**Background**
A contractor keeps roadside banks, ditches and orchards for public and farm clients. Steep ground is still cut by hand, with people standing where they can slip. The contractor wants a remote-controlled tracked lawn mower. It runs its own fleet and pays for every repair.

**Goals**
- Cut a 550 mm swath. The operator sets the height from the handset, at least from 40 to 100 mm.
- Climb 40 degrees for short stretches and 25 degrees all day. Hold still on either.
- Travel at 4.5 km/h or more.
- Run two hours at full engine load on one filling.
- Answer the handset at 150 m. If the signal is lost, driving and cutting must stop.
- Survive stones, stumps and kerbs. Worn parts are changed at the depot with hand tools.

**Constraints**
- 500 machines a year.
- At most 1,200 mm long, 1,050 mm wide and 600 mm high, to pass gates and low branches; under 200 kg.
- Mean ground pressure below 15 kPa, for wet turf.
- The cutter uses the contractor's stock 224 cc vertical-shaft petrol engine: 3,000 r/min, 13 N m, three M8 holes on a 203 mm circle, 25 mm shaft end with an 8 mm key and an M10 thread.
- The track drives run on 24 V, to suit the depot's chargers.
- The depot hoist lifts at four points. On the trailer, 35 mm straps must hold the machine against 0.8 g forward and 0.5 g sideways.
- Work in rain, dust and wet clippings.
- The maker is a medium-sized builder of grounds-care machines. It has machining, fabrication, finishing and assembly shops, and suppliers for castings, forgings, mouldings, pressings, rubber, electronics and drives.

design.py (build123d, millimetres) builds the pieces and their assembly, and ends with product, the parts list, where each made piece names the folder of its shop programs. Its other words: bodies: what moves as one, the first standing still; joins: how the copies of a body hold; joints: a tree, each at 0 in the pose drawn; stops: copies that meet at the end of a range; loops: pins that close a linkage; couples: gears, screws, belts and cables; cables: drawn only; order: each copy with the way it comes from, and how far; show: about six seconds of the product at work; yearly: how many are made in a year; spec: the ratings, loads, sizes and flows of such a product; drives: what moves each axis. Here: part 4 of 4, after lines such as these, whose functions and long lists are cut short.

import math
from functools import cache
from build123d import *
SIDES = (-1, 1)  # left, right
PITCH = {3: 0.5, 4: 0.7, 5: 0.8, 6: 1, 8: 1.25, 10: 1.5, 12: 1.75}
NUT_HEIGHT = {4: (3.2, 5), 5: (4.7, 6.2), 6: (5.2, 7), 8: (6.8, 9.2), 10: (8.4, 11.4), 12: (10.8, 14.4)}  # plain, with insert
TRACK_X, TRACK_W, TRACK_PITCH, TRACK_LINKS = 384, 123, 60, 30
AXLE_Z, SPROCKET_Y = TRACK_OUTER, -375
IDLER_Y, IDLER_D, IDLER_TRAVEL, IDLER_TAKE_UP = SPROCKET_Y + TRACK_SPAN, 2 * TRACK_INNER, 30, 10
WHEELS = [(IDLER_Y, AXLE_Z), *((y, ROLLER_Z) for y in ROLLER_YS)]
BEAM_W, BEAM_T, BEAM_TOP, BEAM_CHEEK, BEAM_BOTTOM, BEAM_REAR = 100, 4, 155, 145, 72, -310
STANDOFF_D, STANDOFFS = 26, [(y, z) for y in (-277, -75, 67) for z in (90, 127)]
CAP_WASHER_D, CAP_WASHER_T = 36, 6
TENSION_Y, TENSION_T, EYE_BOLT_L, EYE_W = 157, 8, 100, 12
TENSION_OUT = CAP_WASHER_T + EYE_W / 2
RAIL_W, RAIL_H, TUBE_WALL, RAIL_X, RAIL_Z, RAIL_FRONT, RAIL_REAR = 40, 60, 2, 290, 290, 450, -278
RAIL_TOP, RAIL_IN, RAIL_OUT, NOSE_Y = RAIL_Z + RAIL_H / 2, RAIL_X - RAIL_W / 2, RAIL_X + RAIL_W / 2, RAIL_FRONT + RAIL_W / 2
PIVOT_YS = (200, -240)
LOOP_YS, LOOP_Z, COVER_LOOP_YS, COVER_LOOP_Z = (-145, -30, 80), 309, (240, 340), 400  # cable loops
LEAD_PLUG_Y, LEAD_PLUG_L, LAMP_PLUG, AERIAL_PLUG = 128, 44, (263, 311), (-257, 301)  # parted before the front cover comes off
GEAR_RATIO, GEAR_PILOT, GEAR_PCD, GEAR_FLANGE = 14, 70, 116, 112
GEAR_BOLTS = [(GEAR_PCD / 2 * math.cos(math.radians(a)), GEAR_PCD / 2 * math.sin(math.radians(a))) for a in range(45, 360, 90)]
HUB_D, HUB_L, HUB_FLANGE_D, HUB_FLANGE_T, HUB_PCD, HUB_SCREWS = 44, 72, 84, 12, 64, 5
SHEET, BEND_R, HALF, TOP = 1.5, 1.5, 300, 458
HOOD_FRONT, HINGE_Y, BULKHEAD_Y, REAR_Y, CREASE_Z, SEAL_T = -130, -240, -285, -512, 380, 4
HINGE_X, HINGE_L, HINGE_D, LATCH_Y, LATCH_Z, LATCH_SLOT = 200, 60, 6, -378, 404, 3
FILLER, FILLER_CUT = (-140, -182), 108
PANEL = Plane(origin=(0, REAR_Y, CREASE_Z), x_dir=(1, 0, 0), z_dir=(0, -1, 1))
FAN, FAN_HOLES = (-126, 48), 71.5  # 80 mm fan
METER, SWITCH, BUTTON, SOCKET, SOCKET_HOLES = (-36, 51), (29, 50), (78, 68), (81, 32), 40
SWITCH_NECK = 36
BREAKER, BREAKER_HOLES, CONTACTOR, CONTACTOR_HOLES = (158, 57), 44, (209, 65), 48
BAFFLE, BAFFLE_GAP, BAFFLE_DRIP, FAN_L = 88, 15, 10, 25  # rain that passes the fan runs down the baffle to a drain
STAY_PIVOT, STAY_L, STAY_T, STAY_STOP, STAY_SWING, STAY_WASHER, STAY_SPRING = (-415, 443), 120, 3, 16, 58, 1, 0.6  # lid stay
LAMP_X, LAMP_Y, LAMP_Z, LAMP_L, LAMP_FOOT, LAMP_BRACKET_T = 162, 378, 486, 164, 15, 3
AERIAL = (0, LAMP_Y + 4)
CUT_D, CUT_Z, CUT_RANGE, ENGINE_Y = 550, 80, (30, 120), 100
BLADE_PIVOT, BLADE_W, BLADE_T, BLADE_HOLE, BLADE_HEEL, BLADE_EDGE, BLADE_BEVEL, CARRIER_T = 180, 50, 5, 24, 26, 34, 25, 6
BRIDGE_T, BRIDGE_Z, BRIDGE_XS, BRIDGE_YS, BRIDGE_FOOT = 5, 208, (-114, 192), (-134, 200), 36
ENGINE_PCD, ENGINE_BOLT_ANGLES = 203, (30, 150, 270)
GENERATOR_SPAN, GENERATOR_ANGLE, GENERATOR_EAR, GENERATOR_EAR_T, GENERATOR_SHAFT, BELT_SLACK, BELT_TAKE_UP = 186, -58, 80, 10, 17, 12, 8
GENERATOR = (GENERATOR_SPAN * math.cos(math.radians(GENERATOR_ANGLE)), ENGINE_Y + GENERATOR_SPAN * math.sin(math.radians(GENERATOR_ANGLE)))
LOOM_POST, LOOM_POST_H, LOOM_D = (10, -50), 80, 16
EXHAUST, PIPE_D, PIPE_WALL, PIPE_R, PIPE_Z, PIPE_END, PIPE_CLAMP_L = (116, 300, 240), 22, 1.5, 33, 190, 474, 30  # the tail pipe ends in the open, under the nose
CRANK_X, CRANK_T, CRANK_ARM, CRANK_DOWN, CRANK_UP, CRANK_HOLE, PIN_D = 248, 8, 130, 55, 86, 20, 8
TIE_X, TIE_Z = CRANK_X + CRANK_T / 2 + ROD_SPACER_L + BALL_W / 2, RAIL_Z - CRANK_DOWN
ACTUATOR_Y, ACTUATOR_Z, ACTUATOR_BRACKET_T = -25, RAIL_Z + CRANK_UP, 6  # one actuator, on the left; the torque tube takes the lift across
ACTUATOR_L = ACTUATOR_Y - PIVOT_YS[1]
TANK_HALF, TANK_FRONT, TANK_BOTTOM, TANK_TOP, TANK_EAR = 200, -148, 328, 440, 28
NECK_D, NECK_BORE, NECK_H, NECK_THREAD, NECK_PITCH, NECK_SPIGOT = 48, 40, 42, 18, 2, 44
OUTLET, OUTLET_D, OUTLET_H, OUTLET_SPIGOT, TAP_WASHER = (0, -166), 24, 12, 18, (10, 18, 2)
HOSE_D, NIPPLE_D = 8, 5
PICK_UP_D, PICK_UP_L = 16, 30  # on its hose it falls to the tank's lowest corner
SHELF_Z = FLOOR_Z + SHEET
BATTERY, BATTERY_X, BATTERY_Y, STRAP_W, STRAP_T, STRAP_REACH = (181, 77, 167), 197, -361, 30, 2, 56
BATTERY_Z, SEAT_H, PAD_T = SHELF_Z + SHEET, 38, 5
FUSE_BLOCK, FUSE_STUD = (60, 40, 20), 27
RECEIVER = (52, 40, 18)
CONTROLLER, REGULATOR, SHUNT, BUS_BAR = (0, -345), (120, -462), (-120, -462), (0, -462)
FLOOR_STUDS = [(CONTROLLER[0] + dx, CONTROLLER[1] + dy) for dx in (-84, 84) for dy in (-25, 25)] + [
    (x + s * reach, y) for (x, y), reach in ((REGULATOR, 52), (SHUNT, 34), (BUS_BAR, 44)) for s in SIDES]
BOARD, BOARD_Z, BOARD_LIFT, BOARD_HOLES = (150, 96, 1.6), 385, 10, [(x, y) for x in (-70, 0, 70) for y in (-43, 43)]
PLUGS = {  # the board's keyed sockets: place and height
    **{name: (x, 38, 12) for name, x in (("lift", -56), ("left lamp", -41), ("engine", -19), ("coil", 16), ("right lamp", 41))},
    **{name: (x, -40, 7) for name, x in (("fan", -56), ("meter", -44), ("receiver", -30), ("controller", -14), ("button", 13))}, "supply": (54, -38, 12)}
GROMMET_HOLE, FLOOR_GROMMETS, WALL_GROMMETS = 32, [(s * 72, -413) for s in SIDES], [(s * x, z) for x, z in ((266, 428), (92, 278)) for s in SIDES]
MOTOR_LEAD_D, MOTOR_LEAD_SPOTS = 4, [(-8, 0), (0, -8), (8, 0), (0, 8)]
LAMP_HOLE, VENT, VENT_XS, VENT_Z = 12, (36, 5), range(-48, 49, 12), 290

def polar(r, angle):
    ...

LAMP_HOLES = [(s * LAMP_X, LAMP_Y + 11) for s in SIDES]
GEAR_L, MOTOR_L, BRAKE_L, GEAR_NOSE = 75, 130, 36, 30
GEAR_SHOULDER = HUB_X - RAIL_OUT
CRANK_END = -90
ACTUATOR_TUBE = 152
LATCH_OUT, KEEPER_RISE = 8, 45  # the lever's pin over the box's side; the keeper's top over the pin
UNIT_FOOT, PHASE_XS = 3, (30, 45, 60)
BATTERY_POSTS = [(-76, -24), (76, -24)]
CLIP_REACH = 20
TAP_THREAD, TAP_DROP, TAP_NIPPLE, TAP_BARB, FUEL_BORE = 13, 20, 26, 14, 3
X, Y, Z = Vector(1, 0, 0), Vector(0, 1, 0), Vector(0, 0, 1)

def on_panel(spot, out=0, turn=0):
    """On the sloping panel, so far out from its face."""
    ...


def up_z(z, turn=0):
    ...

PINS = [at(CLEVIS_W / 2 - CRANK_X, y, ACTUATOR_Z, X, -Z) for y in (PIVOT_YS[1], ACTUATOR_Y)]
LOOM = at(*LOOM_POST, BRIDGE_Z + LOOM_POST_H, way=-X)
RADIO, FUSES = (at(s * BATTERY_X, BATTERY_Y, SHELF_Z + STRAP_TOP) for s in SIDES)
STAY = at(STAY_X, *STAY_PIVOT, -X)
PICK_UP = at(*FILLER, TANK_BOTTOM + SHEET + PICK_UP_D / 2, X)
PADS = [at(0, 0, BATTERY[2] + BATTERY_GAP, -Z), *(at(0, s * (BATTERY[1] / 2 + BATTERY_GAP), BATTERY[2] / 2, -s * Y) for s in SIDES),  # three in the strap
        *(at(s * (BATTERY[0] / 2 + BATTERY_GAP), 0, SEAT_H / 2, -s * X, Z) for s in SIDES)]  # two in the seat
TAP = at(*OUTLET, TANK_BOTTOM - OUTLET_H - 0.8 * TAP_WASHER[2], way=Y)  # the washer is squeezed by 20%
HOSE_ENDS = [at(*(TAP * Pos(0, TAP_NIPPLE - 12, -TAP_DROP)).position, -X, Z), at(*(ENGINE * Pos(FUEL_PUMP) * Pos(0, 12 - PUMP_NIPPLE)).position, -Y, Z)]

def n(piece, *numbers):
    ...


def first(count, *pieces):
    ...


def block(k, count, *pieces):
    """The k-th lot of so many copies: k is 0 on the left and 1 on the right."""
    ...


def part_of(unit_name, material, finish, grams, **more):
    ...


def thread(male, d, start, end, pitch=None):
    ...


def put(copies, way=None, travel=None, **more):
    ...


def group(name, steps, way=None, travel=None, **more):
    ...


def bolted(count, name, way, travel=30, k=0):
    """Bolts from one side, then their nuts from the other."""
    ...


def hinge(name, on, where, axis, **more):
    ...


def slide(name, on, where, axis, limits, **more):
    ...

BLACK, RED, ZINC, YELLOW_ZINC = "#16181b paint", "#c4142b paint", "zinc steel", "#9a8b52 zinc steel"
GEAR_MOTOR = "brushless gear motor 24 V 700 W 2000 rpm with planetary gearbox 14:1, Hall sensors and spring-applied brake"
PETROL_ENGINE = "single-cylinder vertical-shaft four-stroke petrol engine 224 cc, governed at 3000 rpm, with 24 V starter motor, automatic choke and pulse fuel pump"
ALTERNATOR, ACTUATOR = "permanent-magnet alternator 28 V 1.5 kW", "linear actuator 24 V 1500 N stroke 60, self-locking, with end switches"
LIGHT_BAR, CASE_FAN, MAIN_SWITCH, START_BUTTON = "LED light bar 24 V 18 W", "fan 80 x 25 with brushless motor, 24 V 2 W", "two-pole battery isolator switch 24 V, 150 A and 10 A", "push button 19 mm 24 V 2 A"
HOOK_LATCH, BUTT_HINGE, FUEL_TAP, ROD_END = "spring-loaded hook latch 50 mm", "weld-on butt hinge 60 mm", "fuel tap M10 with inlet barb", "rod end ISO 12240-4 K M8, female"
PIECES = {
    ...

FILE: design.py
    "Gearbox case": part_of(GEAR_MOTOR, "aluminium", "aluminium", 1500, threads=[thread(False, 10, (*spot, 0), (*spot, -16)) for spot in GEAR_BOLTS]),
    "Gearbox output": part_of(GEAR_MOTOR, "steel", "steel", 1300, threads=[thread(False, 10, (0, 0, GEAR_SHOULDER + HUB_L - 2), (0, 0, GEAR_SHOULDER + HUB_L - 27))]),
    "Motor stator": part_of(GEAR_MOTOR, "aluminium", "aluminium", 2500),
    "Motor rotor": part_of(GEAR_MOTOR, "steel", "steel", 1100),
    "Motor brake": part_of(GEAR_MOTOR, "steel", BLACK, 600),
    "Engine crankcase": part_of(PETROL_ENGINE, "aluminium", "#44484d paint", 7700,
                                threads=[thread(False, 8, (*polar(ENGINE_PCD / 2, a), 0), (*polar(ENGINE_PCD / 2, a), 22)) for a in ENGINE_BOLT_ANGLES]),
    "Crankshaft": part_of(PETROL_ENGINE, "steel", "blackened steel", 5000, threads=[thread(False, 10, (0, 0, CRANK_END), (0, 0, CRANK_END + 28))]),
    "Engine shroud": part_of(PETROL_ENGINE, "PA6-GF30", "#17181a plastic", 900),
    "Recoil starter": part_of(PETROL_ENGINE, "steel", "#1d2024 paint", 700),
    "Air filter": part_of(PETROL_ENGINE, "PP", "#2b2d30 plastic", 450),
    "Muffler": part_of(PETROL_ENGINE, "steel", "blackened steel", 1200),
    "Dipstick": part_of(PETROL_ENGINE, "PA6", "#d98a1e plastic", 50),
    "Generator stator": part_of(ALTERNATOR, "aluminium", "aluminium", 2700),
    "Generator rotor": part_of(ALTERNATOR, "steel", "steel", 1500, threads=[thread(False, 6, (0, 0, -27), (0, 0, -9))]),
    "Actuator case": part_of(ACTUATOR, "aluminium", "aluminium", 800),
    "Actuator rod": part_of(ACTUATOR, "stainless steel", "stainless steel", 150),
    "Battery": part_of("sealed lead-acid battery 12 V 20 Ah", "ABS", "#14605a plastic", 6200),
    "Battery pad": part_of("self-adhesive EPDM foam pad 30 x 44 x 5, firm", "foam", "black foam", 2),
    "Lid seal": part_of("self-adhesive EPDM foam strip 10 x 4", "foam", "black foam", 4),
    "Grommet": part_of("rubber grommet for a 32 hole", "rubber EPDM", "black rubber", 4),
    "Floor grommet": part_of("sealing grommet for a 32 hole and four leads of 4", "rubber EPDM", "black rubber", 5),
    "Lamp plug": part_of("sealed two-pole in-line plug and socket, IP67", "PA6", "black plastic", 8),
    "Aerial plug": part_of("sealed coaxial in-line plug and socket, IP67", "brass", "black plastic", 8),
    "Fan nut": part_of("hexagon spacer M4 x 15, tapped through", "steel", ZINC, 3, threads=[thread(False, 4, (0, 0, 0), (0, 0, BAFFLE_GAP))]),
    "Pipe clamp": part_of("exhaust sleeve clamp 22 x 30 with two screws", "stainless steel", "stainless steel", 45),
    "Fuel pick-up": part_of("weighted fuel pick-up with strainer and barb", "brass", "brass", 25),
    "Lamp grommet": part_of("rubber grommet for a 12 hole", "rubber EPDM", "black rubber", 1),
    "Cable clip": part_of("P-clip 13", "PA6", "black plastic", 2),
    "Loom clip": part_of("rubber-lined P-clip 16", "steel", ZINC, 9),
    "Loom post": part_of("hexagon spacer M6 x 80, tapped at both ends", "steel", ZINC, 85,
                         threads=[thread(False, 6, (0, 0, 0), (0, 0, 14)), thread(False, 6, (0, 0, LOOM_POST_H), (0, 0, LOOM_POST_H - 14))]),
    "Cable loop": part_of("weld-on cable loop", "steel", BLACK, 3),
    "Cover loop": part_of("weld-on cable loop", "steel", RED, 3),
    "Hose clip": part_of("spring band hose clip 8", "spring steel", ZINC, 2),
    "Tap washer": part_of("petrol-proof NBR sealing washer 10 x 18 x 2", "rubber NBR", "black rubber", 1),
    "Fuse block": part_of("covered fuse block 32 V with three separate fuses: 40 A, 10 A, 7.5 A", "PA6-GF30", "black plastic", 70),
    "Aerial": part_of("low-profile through-hole aerial 2.4 GHz with gasket and coaxial lead", "ABS", "black plastic", 15, threads=[thread(True, LAMP_HOLE, (0, 0, 0), (0, 0, -12), 1)]),
    "Aerial nut": part_of("ring nut M12 x 1", "brass", "chrome", 4, threads=[thread(False, LAMP_HOLE, (0, 0, 0), (0, 0, 4), 1)]),
    "Motor controller": part_of("two-channel brushless motor controller 24 V, 2 x 35 A rated, limited to 2 x 55 A, with brake outputs; above 29 V it brakes in the windings", "aluminium", "black anodised aluminium", 750),
    "Regulator": part_of("three-phase rectifier and charge regulator 28 V 55 A, with a shunt input that holds the battery to 6 A", "aluminium", "aluminium", 350),
    "Receiver": part_of("sealed 2.4 GHz six-channel radio receiver 5 V with failsafe, IP67", "ABS", "black plastic", 35),
    "Shunt": part_of("battery shunt 150 A 75 mV", "brass", "black plastic", 90),
    "Bus bar": part_of("minus bus bar 150 A, five studs", "brass", "black plastic", 90),
    "Breaker": part_of("self-resetting circuit breaker (fuse) 24 V 100 A", "PA6-GF30", "black plastic", 60),
    "Contactor": part_of("DC contactor 24 V 150 A with coil diode", "PA6-GF30", "black plastic", 220),
    "Fan frame": part_of(CASE_FAN, "PBT-GF30", "black plastic", 55),
    "Fan rotor": part_of(CASE_FAN, "PBT-GF30", "#3a3d44 plastic", 30),
    "Fan guard": part_of("wire fan guard 80", "steel", "chrome", 16),
    "Voltmeter": part_of("round digital voltmeter 52 mm 24 V", "ABS", "black plastic", 50, threads=[thread(True, 52, (0, 0, 0), (0, 0, -32), 1.5)]),
    "Meter nut": part_of("ring nut M52 x 1.5", "PA6", "black plastic", 6, threads=[thread(False, 52, (0, 0, 0), (0, 0, 6), 1.5)]),
    "Switch body": part_of(MAIN_SWITCH, "PA6", "black plastic", 140, threads=[thread(True, SWITCH_NECK, (0, 0, 4), (0, 0, -SHEET), 1)]),
    "Switch knob": part_of(MAIN_SWITCH, "PA6", "#e0485a plastic", 18),
    "Switch nut": part_of("ring nut M36 x 1", "PA6", "black plastic", 3, threads=[thread(False, SWITCH_NECK, (0, 0, 0), (0, 0, 4), 1)]),
    "Button body": part_of(START_BUTTON, "stainless steel", "chrome", 22, threads=[thread(True, 19, (0, 0, 0), (0, 0, -28), 1)]),
    "Button cap": part_of(START_BUTTON, "stainless steel", "chrome", 6),
    "Button nut": part_of("ring nut M19 x 1", "brass", "chrome", 6, threads=[thread(False, 19, (0, 0, 0), (0, 0, 4), 1)]),
    "Charging socket": part_of("charging socket 24 V 5 A with cap", "PA6", "black plastic", 25),
    "Lamp": part_of(LIGHT_BAR, "aluminium", "#23272d paint", 230, threads=[thread(False, 5, (s * LAMP_L / 2, 0, 0), (s * (LAMP_L / 2 - 12), 0, 0)) for s in SIDES]),
    "Lamp lens": part_of(LIGHT_BAR, "PC", "clear", 20),
    "Fixed leaf": part_of(BUTT_HINGE, "steel", RED, 20),
    "Lid leaf": part_of(BUTT_HINGE, "steel", RED, 15),
    "Latch base": part_of(HOOK_LATCH, "steel", ZINC, 16),
    "Latch lever": part_of(HOOK_LATCH, "steel", ZINC, 22),
    "Latch keeper": part_of("weld-on latch keeper", "steel", RED, 6),
    "Filler cap": part_of("fuel cap M48 x 2 with gasket and a roll-over vent valve that shuts under fuel", "HDPE", "#1b1c1f plastic", 60, threads=[thread(False, NECK_D, (0, 0, -16), (0, 0, 0), NECK_PITCH)]),
    "Fuel tap": part_of(FUEL_TAP, "brass", "brass", 60, threads=[thread(True, 10, (0, 0, 0), (0, 0, TAP_THREAD))]),
    "Tap lever": part_of(FUEL_TAP, "brass", "black plastic", 10),
}
PIECES["Filler neck"]["threads"] = [thread(True, NECK_D, (0, 0, -NECK_H), (0, 0, NECK_THREAD - NECK_H), NECK_PITCH)]

HANDS = list(zip((0, 1), SIDES, ("left", "right")))
WHEEL_NAMES, ROD_PIN = ("idler", "front roller", "rear roller"), ("Rod end ball", "Rod spacer", "Rod bolt", "Rod nut")
DECK = [*first(1, "Deck top", "Deck ring", "Front skirt", "Skirt strip", "Engine bridge", "Engine crankcase", "Engine shroud", "Recoil starter", "Air filter", "Muffler",
               "Pipe clamp", "Tail pipe", "Toe bar", "Dipstick", "Generator stator", "Belt", "Loom post", "Loom clip"), "Hose clip-2",
        *first(2, "Toe bracket", "Bridge rib", "Generator bolt", "Generator nut", "Belt shield", "Loom bolt"),
        *first(6, "Skirt bolt", "Skirt nut", "Bridge bolt", "Bridge nut"), *first(3, "Engine bolt"), *block(1, 4, "Link sleeve", "Link washer"),
        *first(4, "Deck lug", "Shield bolt", "Shield nut", "Lug bolt", "Lug nut")]
BODIES = {
    "frame": ["Side plate-1"],
    "rear cranks": [*first(2, "Rear crank"), "Torque tube-1", *n("Crank bush", 2, 4, 6, 8), *(copy for piece in ROD_PIN for copy in n(piece, 2, 4))],
    "deck": DECK,
    "crankshaft": [*first(1, "Crankshaft", "Engine pulley", "Crankshaft bolt", "Blade carrier"), "Key-3", "Hub-3", "Cap washer-7", *first(5, "Carrier bolt"),
                   *first(2, "Blade bush", "Blade bolt", "Blade nut")],
    "generator": first(1, "Generator rotor", "Generator key", "Generator pulley", "Pulley washer", "Pulley bolt"),
    "lid": ["Lid-1", *first(2, "Lid leaf", "Latch keeper")],
    "actuator": ["Actuator case-1", "Clevis pin-2", "E-clip-2"], "lift": first(1, "Actuator rod", "Clevis pin", "E-clip"), "lid stay": ["Lid stay-1"],
    "fan": ["Fan rotor-1"], "main switch": ["Switch knob-1"], "start button": ["Button cap-1"], "fuel tap": ["Tap lever-1"],
}

# The cranks lift the deck from the lowest cut to the highest; the actuator's stroke follows from them.
LIFT_ANGLES = [math.asin((cut - CUT_Z) / CRANK_ARM) for cut in CUT_RANGE]
STROKE = [round(math.hypot(ACTUATOR_L + CRANK_UP * math.sin(a), CRANK_UP * (1 - math.cos(a))) - ACTUATOR_L, 1) for a in LIFT_ANGLES]
LATCH_OPEN, LID_OPEN = 13, 42
UNLATCHED = {"left latch": LATCH_OPEN, "right latch": LATCH_OPEN}

NUT_RUN = round(360 * (IDLER_Y - CAP_WASHER_D / 2 - TENSION_Y - TENSION_T / 2 - NUT_HEIGHT[10][1]) / PITCH[10])

JOINTS = [
    hinge("rear cranks", "frame", (0, PIVOT_YS[1], RAIL_Z), X),
    hinge("deck", "rear cranks", (0, PIVOT_YS[1] + CRANK_ARM, RAIL_Z), X),
    hinge("actuator", "frame", (-CRANK_X, ACTUATOR_Y, ACTUATOR_Z), X),
    slide("lift", "actuator", (-CRANK_X, ACTUATOR_Y - ACTUATOR_TUBE, ACTUATOR_Z), -Y, STROKE),
    hinge("crankshaft", "deck", (0, ENGINE_Y, BRIDGE_Z), -Z),
    hinge("generator", "deck", (*GENERATOR, BRIDGE_Z), -Z),
    hinge("lid", "frame", (0, HINGE_Y, TOP), -X, range=[0, LID_OPEN], holds_by="hand", after=UNLATCHED),
    hinge("lid stay", "frame", STAY.position, X, range=[0, STAY_SWING], holds_by=["Stay spring-1", "Lid stay-1"], after={**UNLATCHED, "lid": LID_OPEN}),
    hinge("fan", "frame", on_panel(FAN, -14).position, PANEL.z_dir),
    hinge("main switch", "frame", on_panel(SWITCH).position, PANEL.z_dir, range=[0, 90], holds_by=["Switch body-1", "Switch knob-1"]),
    slide("start button", "frame", on_panel(BUTTON).position, -PANEL.z_dir, [0, 2], holds_by=["Button body-1", "Button cap-1"]),  # its own spring returns it
    hinge("fuel tap", "frame", (TAP * up_z(-32)).position, Z, range=[0, 90], holds_by=["Fuel tap-1", "Tap lever-1"]),
]
LOOPS = [{"between": ["lift", "rear cranks"], "at": [-CRANK_X, PIVOT_YS[1], ACTUATOR_Z], "axis": list(X)}]
STOPS = [{"joint": "lid", "at": LID_OPEN, "between": ["Lid-1", "Cross bar-2"]}, *({"joint": "lid stay", "at": end, "between": ["Lid stay-1", "Stop stud-1"]} for end in (0, STAY_SWING))]
COUPLES = [{"follows": "generator", "drive": "crankshaft", "between": ["Generator pulley-1", "Engine pulley-1"], "belt": "Belt-1"}]
DRIVES = [{"joint": "crankshaft", "by": ["Engine crankcase-1", "Crankshaft-1"], "rated": 13, "peak": 14, "speed": 18000},
          {"joint": "lift", "by": ["Actuator case-1", "Actuator rod-1"], "rated": 1500, "peak": 1800, "speed": 6, "brake": True},  # the brake is its self-locking screw
          {"joint": "fan", "by": ["Fan frame-1", "Fan rotor-1"], "rated": 0.003, "peak": 0.005, "speed": 18000}]
JOINS = [
    *([plate, tube, "weld"] for plate in first(2, "Side plate") for tube in first(2, "Cross tube", "Gearbox stay")),
    ["Deck top-1", "Deck ring-1", "weld"], *([lug, "Deck top-1", "weld"] for lug in first(4, "Deck lug")),
    *([bracket, other, "weld"] for bracket in first(2, "Toe bracket") for other in first(1, "Deck top", "Toe bar")), ["Actuator bracket-1", "Rail-1", "weld"],
    *(["Pipe clamp-1", pipe, "clamp"] for pipe in first(1, "Muffler", "Tail pipe")), ["Fuel pick-up-1", "Tank trough-1", "rests"],
    *([copy, "Box side-2", "press"] for copy in first(1, "Stay stud", "Stop stud")), *([copy, "Battery strap-1", "press"] for copy in first(2, "Receiver stud")),
    *([crank_copy, "Torque tube-1", "weld"] for crank_copy in first(2, "Rear crank")),
    *([copy, "Box tray-1", "press"] for copy in first(len(FLOOR_STUDS), "Floor stud") + first(3, "Sill nut") + first(6, "Board standoff")),
    *([copy, "Deck top-1", "press"] for copy in first(4, "Shield nut")), *([copy, "Battery strap-2", "press"] for copy in first(2, "Fuse stud")),
    *([copy, "Engine bridge-1", "weld"] for copy in first(6, "Bridge nut") + first(2, "Bridge rib")), *([copy, "Box tray-1", "weld"] for copy in first(2, "Battery seat", "Strap nut")),
    *([copy, f"Cross tube-{k + 1}", "crimp"] for k in (0, 1) for copy in block(k, 2, "Box nut")), *([copy, "Cross tube-2", "crimp"] for copy in first(3, "Hanger nut")),
    *([copy, "Front member-1", "crimp"] for copy in first(3, "Nose nut")), *([*block(k, 1, "Cover foot nut", "Rail"), "crimp"] for k in (0, 1)),
    *([copy, "Box tray-1", "snap"] for copy in first(4, "Grommet") + first(2, "Floor grommet")), *([copy, "Front cover-1", "snap"] for copy in first(2, "Lamp grommet")),
    ["Tank trough-1", "Tank top-1", "weld"], ["Filler neck-1", "Tank top-1", "weld"], ["Tank outlet-1", "Tank trough-1", "weld"], ["Lid seal-1", "Rear panel-1", "glue"],
    *([f"E-clip-{k + 1}", f"Clevis pin-{k + 1}", "snap"] for k in range(len(PINS))),
]
for k, s, hand in HANDS:
    one = lambda *pieces: block(k, 1, *pieces)
    x = s * TRACK_X
    BODIES.update({
        f"{hand} sprocket": [*one("Gearbox output", "Key", "Hub", "Sprocket", "Cap washer", "Hub bolt"), *block(k, HUB_SCREWS, "Sprocket bolt")],
        f"{hand} motor": one("Motor rotor"),
        f"{hand} tensioner": [f"Axle-{3 * k + 1}", f"Axle spacer-{3 * k + 1}", *block(3 * k, 2, "Bearing inner ring"), *block(k + 1, 2, "Cap washer"), *block(k, 2, "Eye bolt", "Idler bolt")],
        f"{hand} front crank": [*one("Front crank"), *n("Crank bush", 2 * k + 1, 2 * k + 5), *block(2 * k, 1, *ROD_PIN)],
        f"{hand} tie rod": [*one("Tie rod"), *block(k, 2, "Rod end", "Lock nut")],
        f"{hand} blade": one("Blade"), f"{hand} latch": one("Latch lever"),
    })
    nuts = [f"{hand} tension nut {i + 1}" for i in (0, 1)]
    JOINTS += [
        hinge(f"{hand} sprocket", "frame", (x, SPROCKET_Y, AXLE_Z), -X),
        hinge(f"{hand} motor", "frame", (s * (RAIL_OUT - GEAR_L), SPROCKET_Y, AXLE_Z), -X),
        # The track, drawn tight, ends the idler's way forward; the slot goes on for its stretch.
        slide(f"{hand} tensioner", "frame", (x, IDLER_Y, AXLE_Z), Y, [-IDLER_TRAVEL, 0], holds_by=[f"Cap washer-{2 * k + 3}", *one("Track beam")], after=dict.fromkeys(nuts, NUT_RUN)),
        hinge(f"{hand} front crank", "frame", (s * CRANK_X, PIVOT_YS[0], RAIL_Z), X),
        hinge(f"{hand} tie rod", "rear cranks", (s * TIE_X, PIVOT_YS[1], TIE_Z), X),
        hinge(f"{hand} blade", "crankshaft", (s * BLADE_PIVOT, ENGINE_Y, CUT_Z + BLADE_T / 2), Z),
        hinge(f"{hand} latch", "frame", (s * (HALF + LATCH_OUT), LATCH_Y, LATCH_Z), s * Y, range=[0, LATCH_OPEN], holds_by=one("Latch base", "Latch lever")),
    ]
    for nut, copy, c in zip(nuts, block(k, 2, "Tension nut"), SIDES):
        BODIES[nut] = [copy]
        JOINTS.append({**hinge(nut, f"{hand} tensioner", (x + c * (BEAM_W / 2 + TENSION_OUT), TENSION_Y + TENSION_T, AXLE_Z), Y), "type": "screw", "pitch": PITCH[10], "range": [0, NUT_RUN]})
    for i, (name, (y, z)) in enumerate(zip(WHEEL_NAMES, WHEELS)):
        w, copy = 3 * k + i, f"Roller-{2 * k + i}" if i else f"Idler-{k + 1}"
        BODIES[f"{hand} {name}"] = [copy, f"Circlip-{w + 1}", *block(w, 2, "Bearing outer ring")]
        JOINTS.append(hinge(f"{hand} {name}", "frame" if i else f"{hand} tensioner", (x, y, z), -X))
        COUPLES.append({"follows": f"{hand} {name}", "drive": f"{hand} sprocket", "between": [copy, *one("Sprocket")], "belt": f"Track-{k + 1}"})
        JOINS += [[f"Circlip-{w + 1}", copy, "snap"], *([ring, copy, "press"] for ring in block(w, 2, "Bearing outer ring"))]
    LOOPS += [
        {"between": [f"{hand} tie rod", f"{hand} front crank"], "at": [s * TIE_X, PIVOT_YS[0], TIE_Z], "axis": list(X)},
        {"between": ["deck", f"{hand} front crank"], "at": [s * CRANK_X, PIVOT_YS[0] + CRANK_ARM, RAIL_Z], "axis": list(X)},
    ]
    COUPLES.append({"follows": f"{hand} motor", "drive": f"{hand} sprocket", "ratio": GEAR_RATIO, "between": one("Motor rotor", "Gearbox output"), "unit": True})
    # The controller's 55 A give 68 N m: a slope of 45 degrees takes 60, and above 72 the nose would lift on it.
    DRIVES += [{"joint": f"{hand} sprocket", "by": one("Motor stator", "Motor rotor"), "rated": 43, "peak": 68, "speed": 857, "brake": True}]
    STOPS += [{"joint": f"{hand} tensioner", "at": -IDLER_TRAVEL, "between": [f"Idler bolt-{2 * k + 1}", *one("Track beam")]}]
    welds = [
        ("Rail", ["Front member-1", *block(k, 6, "Rail boss"), *block(k, len(LOOP_YS), "Cable loop")]),
        ("Track beam", block(k, len(STANDOFFS), "Standoff") + block(k, 2, "Beam tie", "Tension lug", "Guard nut")),
        ("Box side", ["Box tray-1", *one("Panel cleat")]), ("Cover cheek", ["Front cover-1", *block(k, len(COVER_LOOP_YS), "Cover loop")]),
        ("Fixed leaf", ["Tank cover-1"]), ("Lid leaf", ["Lid-1"]), ("Latch keeper", ["Lid-1"]),
        ("Arch", [*one("Front post", "Rear post"), *first(2, "Cross bar"), *block(k, 2, "Lifting eye", "Tube cap")]),
        ("Front post", [*one("Front stub"), f"Tie down eye-{2 * k + 1}", f"Tube cap-{2 * k + 5}"]), ("Front stub", one("Front foot")),
        ("Rear post", [*one("Rear stub"), f"Tie down eye-{2 * k + 2}", f"Tube cap-{2 * k + 6}"]), ("Rear foot", one("Rear stub", "Foot packer")),
    ]
    JOINS += [[*one(piece), other, "weld"] for piece, others in welds for other in others]
    JOINS += [[f"Crank bush-{2 * k + i + j + 1}", *one(piece), "press"] for i, piece in enumerate(("Front crank", "Rear crank")) for j in (0, 4)]
    JOINS += [[copy, *one("Box side"), "press"] for copy in block(k, 2, "Cover nut")] + [[copy, *one("Panel cleat"), "weld"] for copy in block(k, 2, "Panel nut")]
    JOINS += [[pad, *one("Battery strap" if i < 3 else "Battery seat"), "glue"] for i, pad in enumerate(block(k, len(PADS), "Battery pad"))]


def wheel_steps(k, i):
    out, w = SIDES[k] * X, 3 * k + i
    return group(f"wheel {w + 1}", [
        put(f"Roller-{2 * k + i}" if i else f"Idler-{k + 1}"),
        *(put(block(2 * w + j, 1, "Bearing inner ring", "Bearing outer ring"), out, 45) for j in (0, 1)),
        put(f"Circlip-{w + 1}", out, 15), put(f"Axle-{w + 1}", -out, 75), put(f"Axle spacer-{w + 1}", out, 40)], -Z, 160)


def track_unit_steps(k, s, hand):
    out, one = s * X, lambda *pieces: block(k, 1, *pieces)
    cheeks = [(2 * k + j, c * X) for j, c in enumerate(SIDES)]
    return [
        put(one("Gearbox case", "Gearbox output", "Motor stator", "Motor rotor", "Motor brake"), path=[list(-out * 128), [0, 0, -160]]),
        put(block(k, 4, "Gearbox bolt"), out, 30), put(one("Key"), Z, 10),
        *group(f"{hand} sprocket", [put(one("Hub")), put(one("Sprocket"), out, 70), put(block(k, HUB_SCREWS, "Sprocket bolt"), out, 30)], out, 80),
        put(one("Cap washer"), out, 10), put(one("Hub bolt"), out, 30),
        *group(f"{hand} track unit", [
            put(one("Track beam")), put(block(k, 2, "Beam tie"), Z, 20), put(block(k, 2, "Guard nut"), -out, 20), put(block(k, len(STANDOFFS), "Standoff"), -out, 20), *(put(f"Tension lug-{j + 1}", way, 20) for j, way in cheeks),
            *(step for i in range(3) for step in wheel_steps(k, i)),
            *(step for j, way in cheeks for step in (
                put(block(j, 2, "Roller bolt"), way, 25), *group(f"eye bolt {j + 1}", [put(f"Eye bolt-{j + 1}"), put(f"Tension nut-{j + 1}", -Y, 50)], Y, 50),
                put(f"Cap washer-{j + 3}", Z, 40), put(f"Idler bolt-{j + 1}", way, 40)))], Y, 620),
        put(block(k, len(STANDOFFS), "Beam bolt"), -out, 25), put(one("Track"), in_place="wound"),  # endless: levered on with the idler drawn back
        put(one("Idler guard"), out, 40), put(block(k, 2, "Guard bolt"), out, 30)]


def both_sides(steps):
    return [step for k, s, hand in HANDS for step in steps(k, s * X, hand)]


def tie_rod_steps(k, out, hand):
    ends = [step for j, way in enumerate((Y, -Y)) for step in (put(block(2 * k + j, 1, "Lock nut"), way, 25), put(block(2 * k + j, 1, "Rod end", "Rod end ball"), way, 25))]
    return [put(block(k, 2, "Rod spacer"), out, 15), *group(f"{hand} tie rod", [put(block(k, 1, "Tie rod")), *ends], out, 30), *bolted(2, "Rod", out, 50, k)]


def crank_steps(k, out, piece, i):
    """Bushes and sleeves of the front (0) or rear (1) crank of one side."""
    j = 2 * k + i + 1
    return [put(f"Crank bush-{j}", out, 12), put(f"Crank bush-{j + 4}", -out, 12), put(f"Link sleeve-{j}", out, 14), put(f"Link sleeve-{j + 4}", -out, 14)]


def guard_side(k, out, hand):
    one = lambda *pieces: block(k, 1, *pieces)
    return group(f"{hand} arch", [
        put(one("Arch")), put(one("Front post", "Rear post") + block(k, 2, "Lifting eye"), -Z, 20), put(block(k + 2, 2, "Tube cap"), -Z, 10),
        put([f"Tube cap-{2 * k + 1}", f"Tie down eye-{2 * k + 1}"], Y, 20), put([f"Tube cap-{2 * k + 2}", f"Tie down eye-{2 * k + 2}"], -Y, 20),
        put(one("Front stub", "Rear stub"), -out, 20), put(one("Front foot", "Rear foot"), -out, 20), put(one("Foot packer"), out, 10)], *((out, 30) if k else ()))


OUT = PANEL.z_dir
ORDER = [
    put("Side plate-1"), put(first(2, "Cross tube", "Gearbox stay"), X, 30), put("Side plate-2", X, 30), put(first(4, "Box nut"), Z, 20), put(first(3, "Hanger nut"), -Y, 20),
    *group("frame", [put("Front member-1"), *both_sides(lambda k, out, hand: [
        put(block(k, 1, "Rail"), out, 50), put(block(k, 6, "Rail boss"), out, 45), put(block(k, len(LOOP_YS), "Cable loop"), -out, 10)]),
        put("Actuator bracket-1", Z, 20), put(first(2, "Cover foot nut"), Z, 20), put(first(3, "Nose nut"), Y, 20)], Z, 70),
    *both_sides(lambda k, out, hand: [put(block(k, 4, "Frame bolt"), out, 25)]),
    *(step for side in HANDS for step in track_unit_steps(*side)),
    *group("deck", [
        put("Deck top-1"), put("Deck ring-1", -Z, 50), put(first(4, "Deck lug"), Z, 20), put(first(4, "Shield nut"), -Z, 10),
        put("Belt shield-1", Z, 20), put(block(0, 2, "Shield bolt"), Z, 12),
        *both_sides(lambda k, out, hand: [put(block(k, 1, "Toe bracket"), out, 10)]), put("Toe bar-1", Y, 30),
        put("Front skirt-1", Y, 20), put("Skirt strip-1", Y, 20), put(first(6, "Skirt nut"), -Z, 30), put(first(6, "Skirt bolt"), Y, 25),
        *group("rear cranks", [put("Torque tube-1"), *both_sides(lambda k, out, hand: [put(block(k, 1, "Rear crank"), out, 20)]),
                               *both_sides(lambda k, out, hand: crank_steps(k, out, "Rear crank", 1))], Z, 150),
        *both_sides(lambda k, out, hand: [
            *group(f"{hand} front crank", [put(block(k, 1, "Front crank")), *crank_steps(k, out, "Front crank", 0)], out, 60),
            put(block(k + 2, 2, "Link washer"), out, 10), put(block(k, 2, "Lug bolt"), out, 55), put(block(k, 2, "Lug nut"), -out, 18),
            *tie_rod_steps(k, out, hand)])], -Z, 420),
    *both_sides(lambda k, out, hand: [put(block(k, 2, "Link washer"), -out, 10), put(block(k, 2, "Pivot bolt"), -out, 55)]),
    *group("power unit", [
        put("Engine bridge-1"), put(first(2, "Bridge rib"), -Z, 60), put(first(6, "Bridge nut"), Z, 10),
        put(first(1, "Engine crankcase", "Crankshaft", "Engine shroud", "Recoil starter", "Air filter", "Muffler", "Dipstick"), Z, 100), put("Pipe clamp-1", -Z, 20),
        put(first(1, "Generator stator", "Generator rotor"), Z, 280), put(first(3, "Engine bolt"), -Z, 25), *bolted(2, "Generator", -Z, 35),
        put("Loom post-1", Z, 10), put("Loom bolt-1", -Z, 15), put("Loom clip-1", Z, 10), put("Loom bolt-2", Z, 15), put("Hose clip-2", -Y, 20),
        put("Key-3", X, 10), put("Generator key-1", (*polar(1, GENERATOR_ANGLE), 0), 8), put(first(1, "Engine pulley", "Generator pulley"), -Z, 90),
        put("Pulley washer-1", -Z, 10), put("Pulley bolt-1", -Z, 20), put("Belt-1", in_place="wound")], Z, 300),  # endless: laid on with the generator slid in
    put(first(6, "Bridge bolt"), -Z, 20), put("Tail pipe-1", path=[[0, 0, -18], [0, 200, 0]]), put("Belt shield-2", Z, 320), put(block(1, 2, "Shield bolt"), Z, 12),
    put("Hub-3", -Z, 100), put("Cap washer-7", -Z, 30), put("Crankshaft bolt-1", -Z, 55),
    *group("cutter", [put("Blade carrier-1"), put(first(2, "Blade"), -Z, 10), put(first(2, "Blade bush"), -Z, 10), *bolted(2, "Blade", -Z, 40)], -Z, 50), put(first(5, "Carrier bolt"), -Z, 20),
    put(first(1, "Actuator case", "Actuator rod"), Z, 40), put(first(2, "Clevis pin"), X, 22), put(first(2, "E-clip"), Z, 10),
    *group("box", [
        put("Box tray-1"), *both_sides(lambda k, out, hand: [
            put(block(k, 1, "Battery seat"), Z, 20), put(block(k, 1, "Box side"), out, 20), put(block(k, len(PADS), "Battery pad")[3:], Z, 220),
            *group(f"{hand} cleat", [put(block(k, 1, "Panel cleat")), put(block(k, 2, "Panel nut"), -OUT, 10)], OUT, 20)]),
        put(first(len(FLOOR_STUDS), "Floor stud") + first(2, "Strap nut"), -Z, 15), put(first(2, "Floor grommet"), Z, 10),
        put(first(6, "Board standoff") + first(4, "Grommet") + first(3, "Sill nut"), Y, 15), put(first(1, "Stay stud", "Stop stud"), X, 20),
        *(put(f"{piece}-1", -X, 16) for piece in ("Stay washer", "Lid stay", "Stay spring", "Stay nut")),
        *both_sides(lambda k, out, hand: [put(block(k, 2, "Cover nut"), -out, 10), put(block(k, 1, "Latch base", "Latch lever"), out, 10),
                                          put(block(k, 2, "Latch screw"), out, 15), put(block(k, 2, "Latch nut"), -out, 10)]),
        put("Control board-1", -Y, 20), put(first(6, "Board screw"), -Y, 10),
        put(first(1, "Motor controller", "Regulator", "Shunt", "Bus bar"), Z, 20), put(first(len(FLOOR_STUDS), "Stud nut"), Z, 12)], Z, 220),
    put(block(1, 2, "Box bolt"), Z, 25),
    *group("tank", [put("Tank trough-1"), put("Tank top-1", Z, 120), put("Filler neck-1", Z, 10), put("Tank outlet-1", -Z, 10),
                    put("Tap washer-1", -Z, 10), put(first(1, "Fuel tap", "Tap lever"), -Z, 30), put("Hose clip-1", -X, 20),
                    put("Fuel pick-up-1", Z, 160)], Z, 200),  # its hose is drawn up through the neck to take it
    *bolted(4, "Tank", -Y, 16),
    *group("rear flap", [put("Flap hanger-1"), put("Rear flap-1", -Y, 20), put(first(3, "Flap strip"), -Y, 20), *bolted(9, "Flap", -Y)], -Y, 60),
    put(first(3, "Hanger bolt"), -Y, 20),
    *group("guard", [*guard_side(0, -X, "left"), put(first(2, "Cross bar"), X, 30), *guard_side(1, X, "right")], Z, 260),
    *both_sides(lambda k, out, hand: [put(block(k, 2, "Front foot bolt"), out, 25), put(block(k, 2, "Ear bolt"), out, 40), put(block(k, 2, "Ear nut"), -out, 20),
                                      put(block(k, 2, "Rear foot nut"), -Y, 70), put(block(k, 2, "Rear foot bolt"), path=[list(-out * 60), [0, -100, 0]])]),
    *group("front cover", [
        put("Front cover-1"), *both_sides(lambda k, out, hand: [put(block(k, 1, "Cover cheek"), out, 20), put(block(k, len(COVER_LOOP_YS), "Cover loop"), -out, 10)]),
        put(first(2, "Lamp grommet"), Z, 10),
        *both_sides(lambda k, out, hand: group(f"{hand} lamp", [put(block(k, 1, "Lamp", "Lamp lens")), *(
            put(f"{piece}-{2 * k + j + 1}", c * X, 15) for j, c in enumerate(SIDES) for piece in ("Lamp bracket", "Lamp screw"))], Z, 20)),
        *bolted(4, "Lamp", Z, 15), put("Aerial-1", Z, 15), put("Aerial nut-1", -Z, 15)], Y, 350),
    put(first(2, "Cover foot bolt"), Z, 20), put(first(3, "Nose bolt"), Y, 20), put([*first(2, "Lamp plug"), "Aerial plug-1"], in_place="threaded"),
    put(first(2, "Battery"), Z, 220),
    *group("left strap", [put("Battery strap-1"), put(first(2, "Receiver stud"), -Z, 15), put(block(0, len(PADS), "Battery pad")[:3], X, 40),
                          put("Receiver-1", Z, 15), put(first(2, "Receiver nut"), Z, 12)], Z, 220),
    *group("right strap", [put("Battery strap-2"), put(first(2, "Fuse stud"), -Z, 15), put(block(1, len(PADS), "Battery pad")[:3], X, 40),
                           put("Fuse block-1", Z, 15), put(first(2, "Fuse nut"), Z, 12)], Z, 220),
    put(first(2, "Box bolt") + first(2, "Strap bolt"), Z, 25),
    *group("panel", [
        put("Rear panel-1"), put(first(1, "Fan frame", "Fan rotor"), -OUT, 30),
        put(first(1, "Fan guard", "Voltmeter", "Charging socket"), OUT, 40),
        put(first(1, "Switch body", "Switch knob"), -OUT, 40), put("Switch nut-1", OUT, 40), put(first(1, "Button body", "Button cap"), OUT, 35),
        put(first(4, "Fan screw") + first(2, "Socket screw"), OUT, 40),
        put(first(4, "Fan nut") + first(2, "Socket nut") + first(1, "Meter nut", "Button nut", "Breaker", "Contactor"), -OUT, 35), *bolted(4, "Unit", OUT, 15),
        put("Fan baffle-1", -OUT, 15), put(first(4, "Baffle screw"), -OUT, 12),
        put(first(2, "Cable clip"), Y, 8), *bolted(2, "Clip", Y, 15), put("Lid seal-1", Z, 10)], -Y, 120),
    put(first(4, "Panel bolt"), OUT, 20), put(first(3, "Sill bolt"), -Y, 15),
    *group("top", [put("Tank cover-1"), *(put(block(k, 1, "Fixed leaf", "Lid leaf"), -Z, 15) for k in (0, 1)), put("Lid-1", Z, 30),
                   *both_sides(lambda k, out, hand: [put(block(k, 1, "Latch keeper"), out, 10)])], -Y, 400),
    *both_sides(lambda k, out, hand: [put(block(k, 2, "Cover screw"), out, 12)]), put("Filler cap-1", Z, 20),
]


def cable(d, colour, *corners):
    """A lead through corners that are rounded to four diameters. A fourth word at a corner names its body, if that isn't the frame; at "loop" it hangs free."""
    points, bodies = [Vector(*c[:3]) for c in corners], [c[3] if len(c) > 3 else "frame" for c in corners]
    ways = [(b - a).normalized() for a, b in zip(points, points[1:])]
    through = [(bodies[0], points[0], ways[0])]
    for body, corner, before, after in zip(bodies[1:], points[1:], ways, ways[1:]):
        leg = 4 * d * math.tan(math.radians(before.get_angle(after) / 2))
        through += [(body, corner - before * leg, before), (body, corner + after * leg, after)] * (body != "loop")
    through.append((bodies[-1], points[-1], ways[-1]))
    return {"d": d, "finish": f"{colour} rubber", "through": [[body, [round(v, 1) for v in point], [round(v, 3) for v in way]] for body, point, way in through]}


def behind(u, v, depth):
    return tuple(on_panel((u, v), -depth).position)


def plug(name, reach, dx=0):
    """A socket of the control board, and the first corner behind it."""
    x, z, height = PLUGS[name]
    return [(x + dx, BULKHEAD_Y - BOARD_LIFT - BOARD[2] - out, BOARD_Z + z) for out in (height, reach)]


def to_deck(x):
    """Out through a lower grommet and under the torque tube."""
    return [(x, -262, WALL_GROMMETS[-1][1]), (x, -228, 241), (x, -188, 241)]


(MINUS, LINK), (MIDDLE, PLUS) = ([(s * BATTERY_X + x, BATTERY_Y + y, BATTERY_Z + BATTERY[2] + 5) for x, y in BATTERY_POSTS] for s in SIDES)
STUD_Y, STUD_Z, BUS_Y, BUS_Z, REGULATOR_Y, REGULATOR_Z = CONTROLLER[1] - 34, SHELF_Z + 51, BUS_BAR[1], SHELF_Z + 22, REGULATOR[1] + 19, SHELF_Z + 40
RADIO_Z, PICK_UP_Z = RADIO.position.Z + 10, PICK_UP.position.Z


def fuse(x, y, z=10):
    return tuple((FUSES * Pos(x, y, z)).position)


def to_engine(x, dx, dz):
    """From a lower grommet, through a loop for the lift, to its place in the clip on the deck."""
    cx, cy, cz = (LOOM * Pos(CLIP_REACH - dx, 0, LOOM_D / 2 + 1.5 + dz)).position
    return [*to_deck(x), (0.6 * x, -150, 300, "loop"), (cx, cy - 44, cz, "deck"), (cx, cy + 26, cz, "deck")]


def to_front(s, rise, low, at_plug):
    """Over the battery, through an upper grommet and along the rail in its loops, to the rear half of a plug."""
    x, z, (px, pz), end = s * (RAIL_IN - 4), LOOP_Z + low, at_plug, LEAD_PLUG_Y - LEAD_PLUG_L / 2
    return [(s * 271, -311, 430 + rise), (s * 271, -235 + 2 * rise, 427 + rise), (x, -185, z), (x, LOOP_YS[-1] + 10, z), (px, end - 4, pz), (px, end + 8, pz)]


def in_cover(s, low, at_plug, y):
    """From the front half of a plug up into the front cover, and along its cheek in the loops, clear of the muffler."""
    x, z, (px, pz) = s * (HALF - SHEET - 4), COVER_LOOP_Z + low, at_plug
    return [(px, LEAD_PLUG_Y + LEAD_PLUG_L / 2 - 8, pz), (px, 184 + low, pz), (px, 186 + low, 345), (x, 205, z), (x, y, z)]


# Supply rails
#   24 V main: two 12 V 20 Ah blocks in series. Battery - breaker 100 A - main switch - contactor - motor controller, 70 A rated, on 16 mm2; the return is bus bar - shunt.
#   Charging: the alternator's regulator (28 V, 55 A) joins between breaker and main switch, so it feeds nothing but the battery once the switch is open.
#     It reads the shunt, and gives what the drives take plus 6 A (0.3 C) for the battery. The socket (5 A) has a 7.5 A fuse.
#     Downhill the controller feeds back only up to 29 V, and brakes in the motors' windings above that.
#   24 V control: battery - fuse 10 A - second pole of the main switch - board, with its own fuse of 7.5 A, on 1.5 mm2.
#   24 V start: main switch - fuse 40 A - starter solenoid, 30 A for seconds, on 16 mm2; the crankcase is earthed to the bus bar.
#   5 V logic: from the board's converter, 1 A, for processor and receiver.
# Drivers and inputs
#   Track motors: one channel of the controller each; three phase wires of 6 mm2, and one lead for the Hall sensors and the 24 V brake.
#   Controller: two pulse inputs from the board. Receiver: serial lead to the board, coaxial lead to the aerial on the front cover.
#   Lift actuator: relays K1 and K2 reverse it, 2.4 A, two-core lead; the end switches are inside it.
#   Lamps: K3, 0.75 A each. Contactor coil: K4. Coil of the starter solenoid: K5, 1.5 A, by a branch of the engine lead. Fan and meter. All these hang on 24 V control.
#   Ignition: earthed by K6 whenever it has dropped. Start button: an input of the board.
#   Stop: the main switch, or loss of the radio signal, drops K4 and K6: the drives lose their supply, the brakes close and the engine stops.
CABLES = [
    cable(7, "red", LINK, MIDDLE),
    cable(7, "red", PLUS, behind(262, 98, 33), behind(BREAKER[0], 98, 38), behind(BREAKER[0], BREAKER[1] + 8, 42)),  # ahead of the breaker, so 10 clear of all steel
    cable(7, "red", behind(BREAKER[0], BREAKER[1] - 8, 41), behind(SWITCH[0] + 12, SWITCH[1], 50)),
    cable(7, "red", *(behind(u, v, 50) for u, v in ((SWITCH[0] - 12, SWITCH[1]), (SWITCH[0] - 12, 12), (CONTACTOR[0] - 10, 12), (CONTACTOR[0] - 10, CONTACTOR[1])))),
    cable(7, "red", behind(CONTACTOR[0] + 10, CONTACTOR[1], 50), behind(CONTACTOR[0] + 10, -30, 50), (130, -502.5, 300), (50, -502.5, 300), (9, -425, STUD_Z), (9, STUD_Y, STUD_Z)),
    cable(7, "black", MINUS, (MINUS[0], -425, MINUS[2]), (MINUS[0], -440, 290), (SHUNT[0] - 60, SHUNT[1], BUS_Z), (SHUNT[0] - 16, SHUNT[1], BUS_Z)),
    cable(7, "black", (SHUNT[0] + 16, SHUNT[1], BUS_Z), (-28, BUS_Y, BUS_Z)),
    cable(3, "black", (*SHUNT, SHELF_Z + 16), (SHUNT[0], -480, 312), (136, -480, 312), (136, REGULATOR_Y, REGULATOR_Z)),
    cable(7, "black", (0, BUS_Y, BUS_Z), (-3, -445, BUS_Z), (-9, -398, STUD_Z), (-9, STUD_Y, STUD_Z)),
    cable(9, "black", (120, REGULATOR_Y, REGULATOR_Z), (86, -398, 278), *to_deck(86), (22, -132, 268, "loop"), (22, GENERATOR[1] - 34, 268, "deck"),
          (GENERATOR[0] - 60, GENERATOR[1] - 18, 268, "deck")),  # the alternator's lead keeps to the right of the fuel tap and its lever
    cable(7, "red", (104, REGULATOR_Y, REGULATOR_Z), (104, REGULATOR_Y, 335), behind(BREAKER[0], BREAKER[1] - 8, 80), behind(BREAKER[0], BREAKER[1] - 8, 43)),
    cable(7, "black", (88, REGULATOR_Y, REGULATOR_Z), (68, -450, REGULATOR_Z), (48, -458, BUS_Z), (28, BUS_Y, BUS_Z)),
    cable(7, "red", behind(SWITCH[0] - 12, SWITCH[1], 50), behind(SWITCH[0] - 12, SWITCH[1] + 20, 92), (70, BATTERY_Y - 10, fuse(0, 0)[2]), fuse(-FUSE_BLOCK[0] / 2, -10)),
    cable(4, "red", PLUS, fuse(FUSE_BLOCK[0] / 2, -10)),
    cable(7, "red", fuse(-FUSE_BLOCK[0] / 2, 8), (96, BATTERY_Y + 8, fuse(0, 0)[2]), (96, BATTERY_Y + 8, 278), *to_engine(96, 3.6, -2), (40, -14, 312, "deck"), (140, -8, 314, "deck"), (140, 30, 312, "deck")),
    cable(7, "black", (-14, BUS_Y, BUS_Z), (-14, BUS_Y, 318), (-96, -415, 318), (-96, -365, 278), *to_engine(-96, -3.6, -2), (-10, 11, 290, "deck")),
    cable(5, "black", *plug("engine", 40), (-86, -345, 380), (-86, -345, 278), *to_engine(-86, 0, 4.5), (-40, 18, 320, "deck")),
    cable(5, "black", *((*corner, "deck") for corner in ((-40, 18, 320), (-58, 4, 340), (-98, 55, 348), (-110, 105, 348), (-104, 163, 348)))),  # on round the crankcase to the ignition coil
    cable(3, "black", *((*corner, "deck") for corner in ((-40, 18, 320), (-30, -6, 326), (40, -14, 318), (140, -8, 320), (140, 30, 321)))),  # and along the starter's feed to the solenoid's coil
    cable(3.5, "red", fuse(-19, -FUSE_BLOCK[1] / 2, 15), fuse(-19, -42, 15), fuse(-19, -44, -50), behind(SWITCH[0], SWITCH[1] + 14, 80), behind(SWITCH[0], SWITCH[1] + 14, 49)),
    cable(3.5, "red", *plug("supply", 64, -2.5), behind(SWITCH[0], SWITCH[1] - 14, 90), behind(SWITCH[0], SWITCH[1] - 14, 49)),
    cable(3.5, "black", *plug("supply", 100, 2.5), (14, BUS_Y, 312), (14, BUS_Y, BUS_Z)),
    cable(3, "red", fuse(-25, -FUSE_BLOCK[1] / 2, 15), fuse(-25, -42, 15), fuse(-25, -44, -58), behind(SOCKET[0] + 4, SOCKET[1], 66), behind(SOCKET[0] + 4, SOCKET[1], 26)),
    cable(3, "black", behind(SOCKET[0] - 4, SOCKET[1], 26), behind(SOCKET[0] - 4, SOCKET[1], 62), (14, -472, 325), (14, BUS_Y - 3, BUS_Z)),
    cable(3, "black", *plug("coil", 48), (90, -412, 441), behind(CONTACTOR[0], 111, 25), behind(CONTACTOR[0], CONTACTOR[1] + 20, 25)),
    cable(3, "black", *plug("fan", 205), (FAN[0], -502.5, 342), behind(FAN[0], FAN[1] - 40, 14)),
    cable(3, "black", *plug("meter", 70), behind(*METER, 70), behind(*METER, 32)),
    cable(3, "black", *plug("button", 30), (70, -365, 368), behind(*BUTTON, 85), behind(*BUTTON, 28)),
    cable(3, "black", *plug("receiver", 60), (-70, BATTERY_Y, RADIO_Z), (RECEIVER[0] / 2 - BATTERY_X, BATTERY_Y, RADIO_Z)),
    cable(3, "black", (-RECEIVER[0] / 2 - BATTERY_X, BATTERY_Y, RADIO_Z), (-271, BATTERY_Y, RADIO_Z), *to_front(-1, 5, -3, AERIAL_PLUG)),
    cable(3, "black", *in_cover(-1, -3, AERIAL_PLUG, AERIAL[1]), (*AERIAL, 425), (*AERIAL, TOP - 12)),
    cable(4, "black", *plug("lift", 32), (-100, -322, 438), (-261, -305, 432), (-261, -250, 428), (-214, -210, 405), (-214, -182, 378, "loop"),
          (-212, ACTUATOR_Y - 116, ACTUATOR_Z, "actuator")),
    cable(3, "black", *plug("controller", 22), (PLUGS["controller"][0], -318.6, SHELF_Z + 46)),
    cable(HOSE_D, "black", tuple(HOSE_ENDS[0].position), tuple((HOSE_ENDS[0] * up_z(90)).position), (-140, -120, 285, "loop"),
          (*(HOSE_ENDS[1] * up_z(60)).position, "deck"), (*HOSE_ENDS[1].position, "deck")),  # fuel hose, from the tap to the engine's pump
    cable(7, "black", tuple((TAP * up_z(TAP_THREAD + 3)).position), (*OUTLET, 378), (30, -250, 372), (-70, -255, PICK_UP_Z), (-75, FILLER[1], PICK_UP_Z),
          tuple((PICK_UP * up_z(PICK_UP_L / 2 - 9)).position)),  # soft hose in the tank, long enough for the pick-up to reach every corner
]
for k, s, hand in HANDS:
    (gx, gy), outlet = FLOOR_GROMMETS[k], lambda i: [(s * (124 + 6 * i), SPROCKET_Y + 9 * (i - 1.5), z) for z in (220, 192)]
    CABLES += [cable(MOTOR_LEAD_D, colour, (s * x, STUD_Y, STUD_Z), (s * x, -404, STUD_Z), (gx + s * dx, gy + dy, 275), (gx + s * dx, gy + dy, 226), *outlet(i))
               for x, colour, (dx, dy), i in zip(PHASE_XS, ("yellow", "green", "blue"), MOTOR_LEAD_SPOTS, (2, 0, 1))]
    sensor_y, lamp_plug_at = gy + MOTOR_LEAD_SPOTS[3][1], (s * LAMP_PLUG[0], LAMP_PLUG[1])
    CABLES += [
        cable(MOTOR_LEAD_D, "black", (gx, CONTROLLER[1] - 44, 285), (gx, sensor_y, 285), (gx, sensor_y, 226), *outlet(3)),
        cable(4, "black", *plug(f"{hand} lamp", 42), (s * 100, -332, 438), *to_front(s, 0, 2, lamp_plug_at)),
        cable(4, "black", *in_cover(s, 2, lamp_plug_at, LAMP_HOLES[k][1]), (*LAMP_HOLES[k], 425), (*LAMP_HOLES[k], LAMP_Z - 14))]

product = {
    "name": "Remote-controlled tracked lawn mower",
    "yearly": 500,
    "pieces": PIECES,
    "bodies": BODIES,
    "joins": JOINS,
    "joints": JOINTS,
    "loops": LOOPS,
    "couples": COUPLES,
    "stops": STOPS,
    "drives": DRIVES,
    "cables": CABLES,
    "order": ORDER,
    "show": [
        {"move": {"lift": STROKE[1]}, "seconds": 1},
        {"move": {"lift": STROKE[0], "crankshaft": 1080}, "seconds": 1.5},
        {"move": {"left sprocket": 360, "right sprocket": 360, "crankshaft": 3240}, "seconds": 2, "steady": True},
        {"move": {"left sprocket": 540, "right sprocket": 180, "crankshaft": 4320, "fan": 1440}, "seconds": 1, "steady": True},
        {"move": {"lift": 0}, "seconds": 1},
    ],
    "spec": {
        "size": [936, 1050, None], "grams": 175000, "volts": 24,
        "flows": [{"of": "petrol", "bar": 0.05, "in": [*FILLER, TANK_TOP + NECK_H / 2], "out": list((TAP * Pos(0, TAP_NIPPLE - 2, -TAP_DROP)).position),
                   "open": {"fuel tap": 0}, "shut": {"fuel tap": 90}, "bore": 2},
                  {"of": "exhaust gas", "bar": 0.1, "in": [*EXHAUST[:2], EXHAUST[2] + 10], "out": [EXHAUST[0], PIPE_END - 4, PIPE_Z], "bore": 18}],
        "loads": [*({"joint": f"{hand} sprocket", "newton_metres": 86} for k, s, hand in HANDS), {"joint": "crankshaft", "newton_metres": 14},
                  *({"on": eye, "newtons": 500, "way": list(Z)} for eye in first(4, "Lifting eye"))]},
}
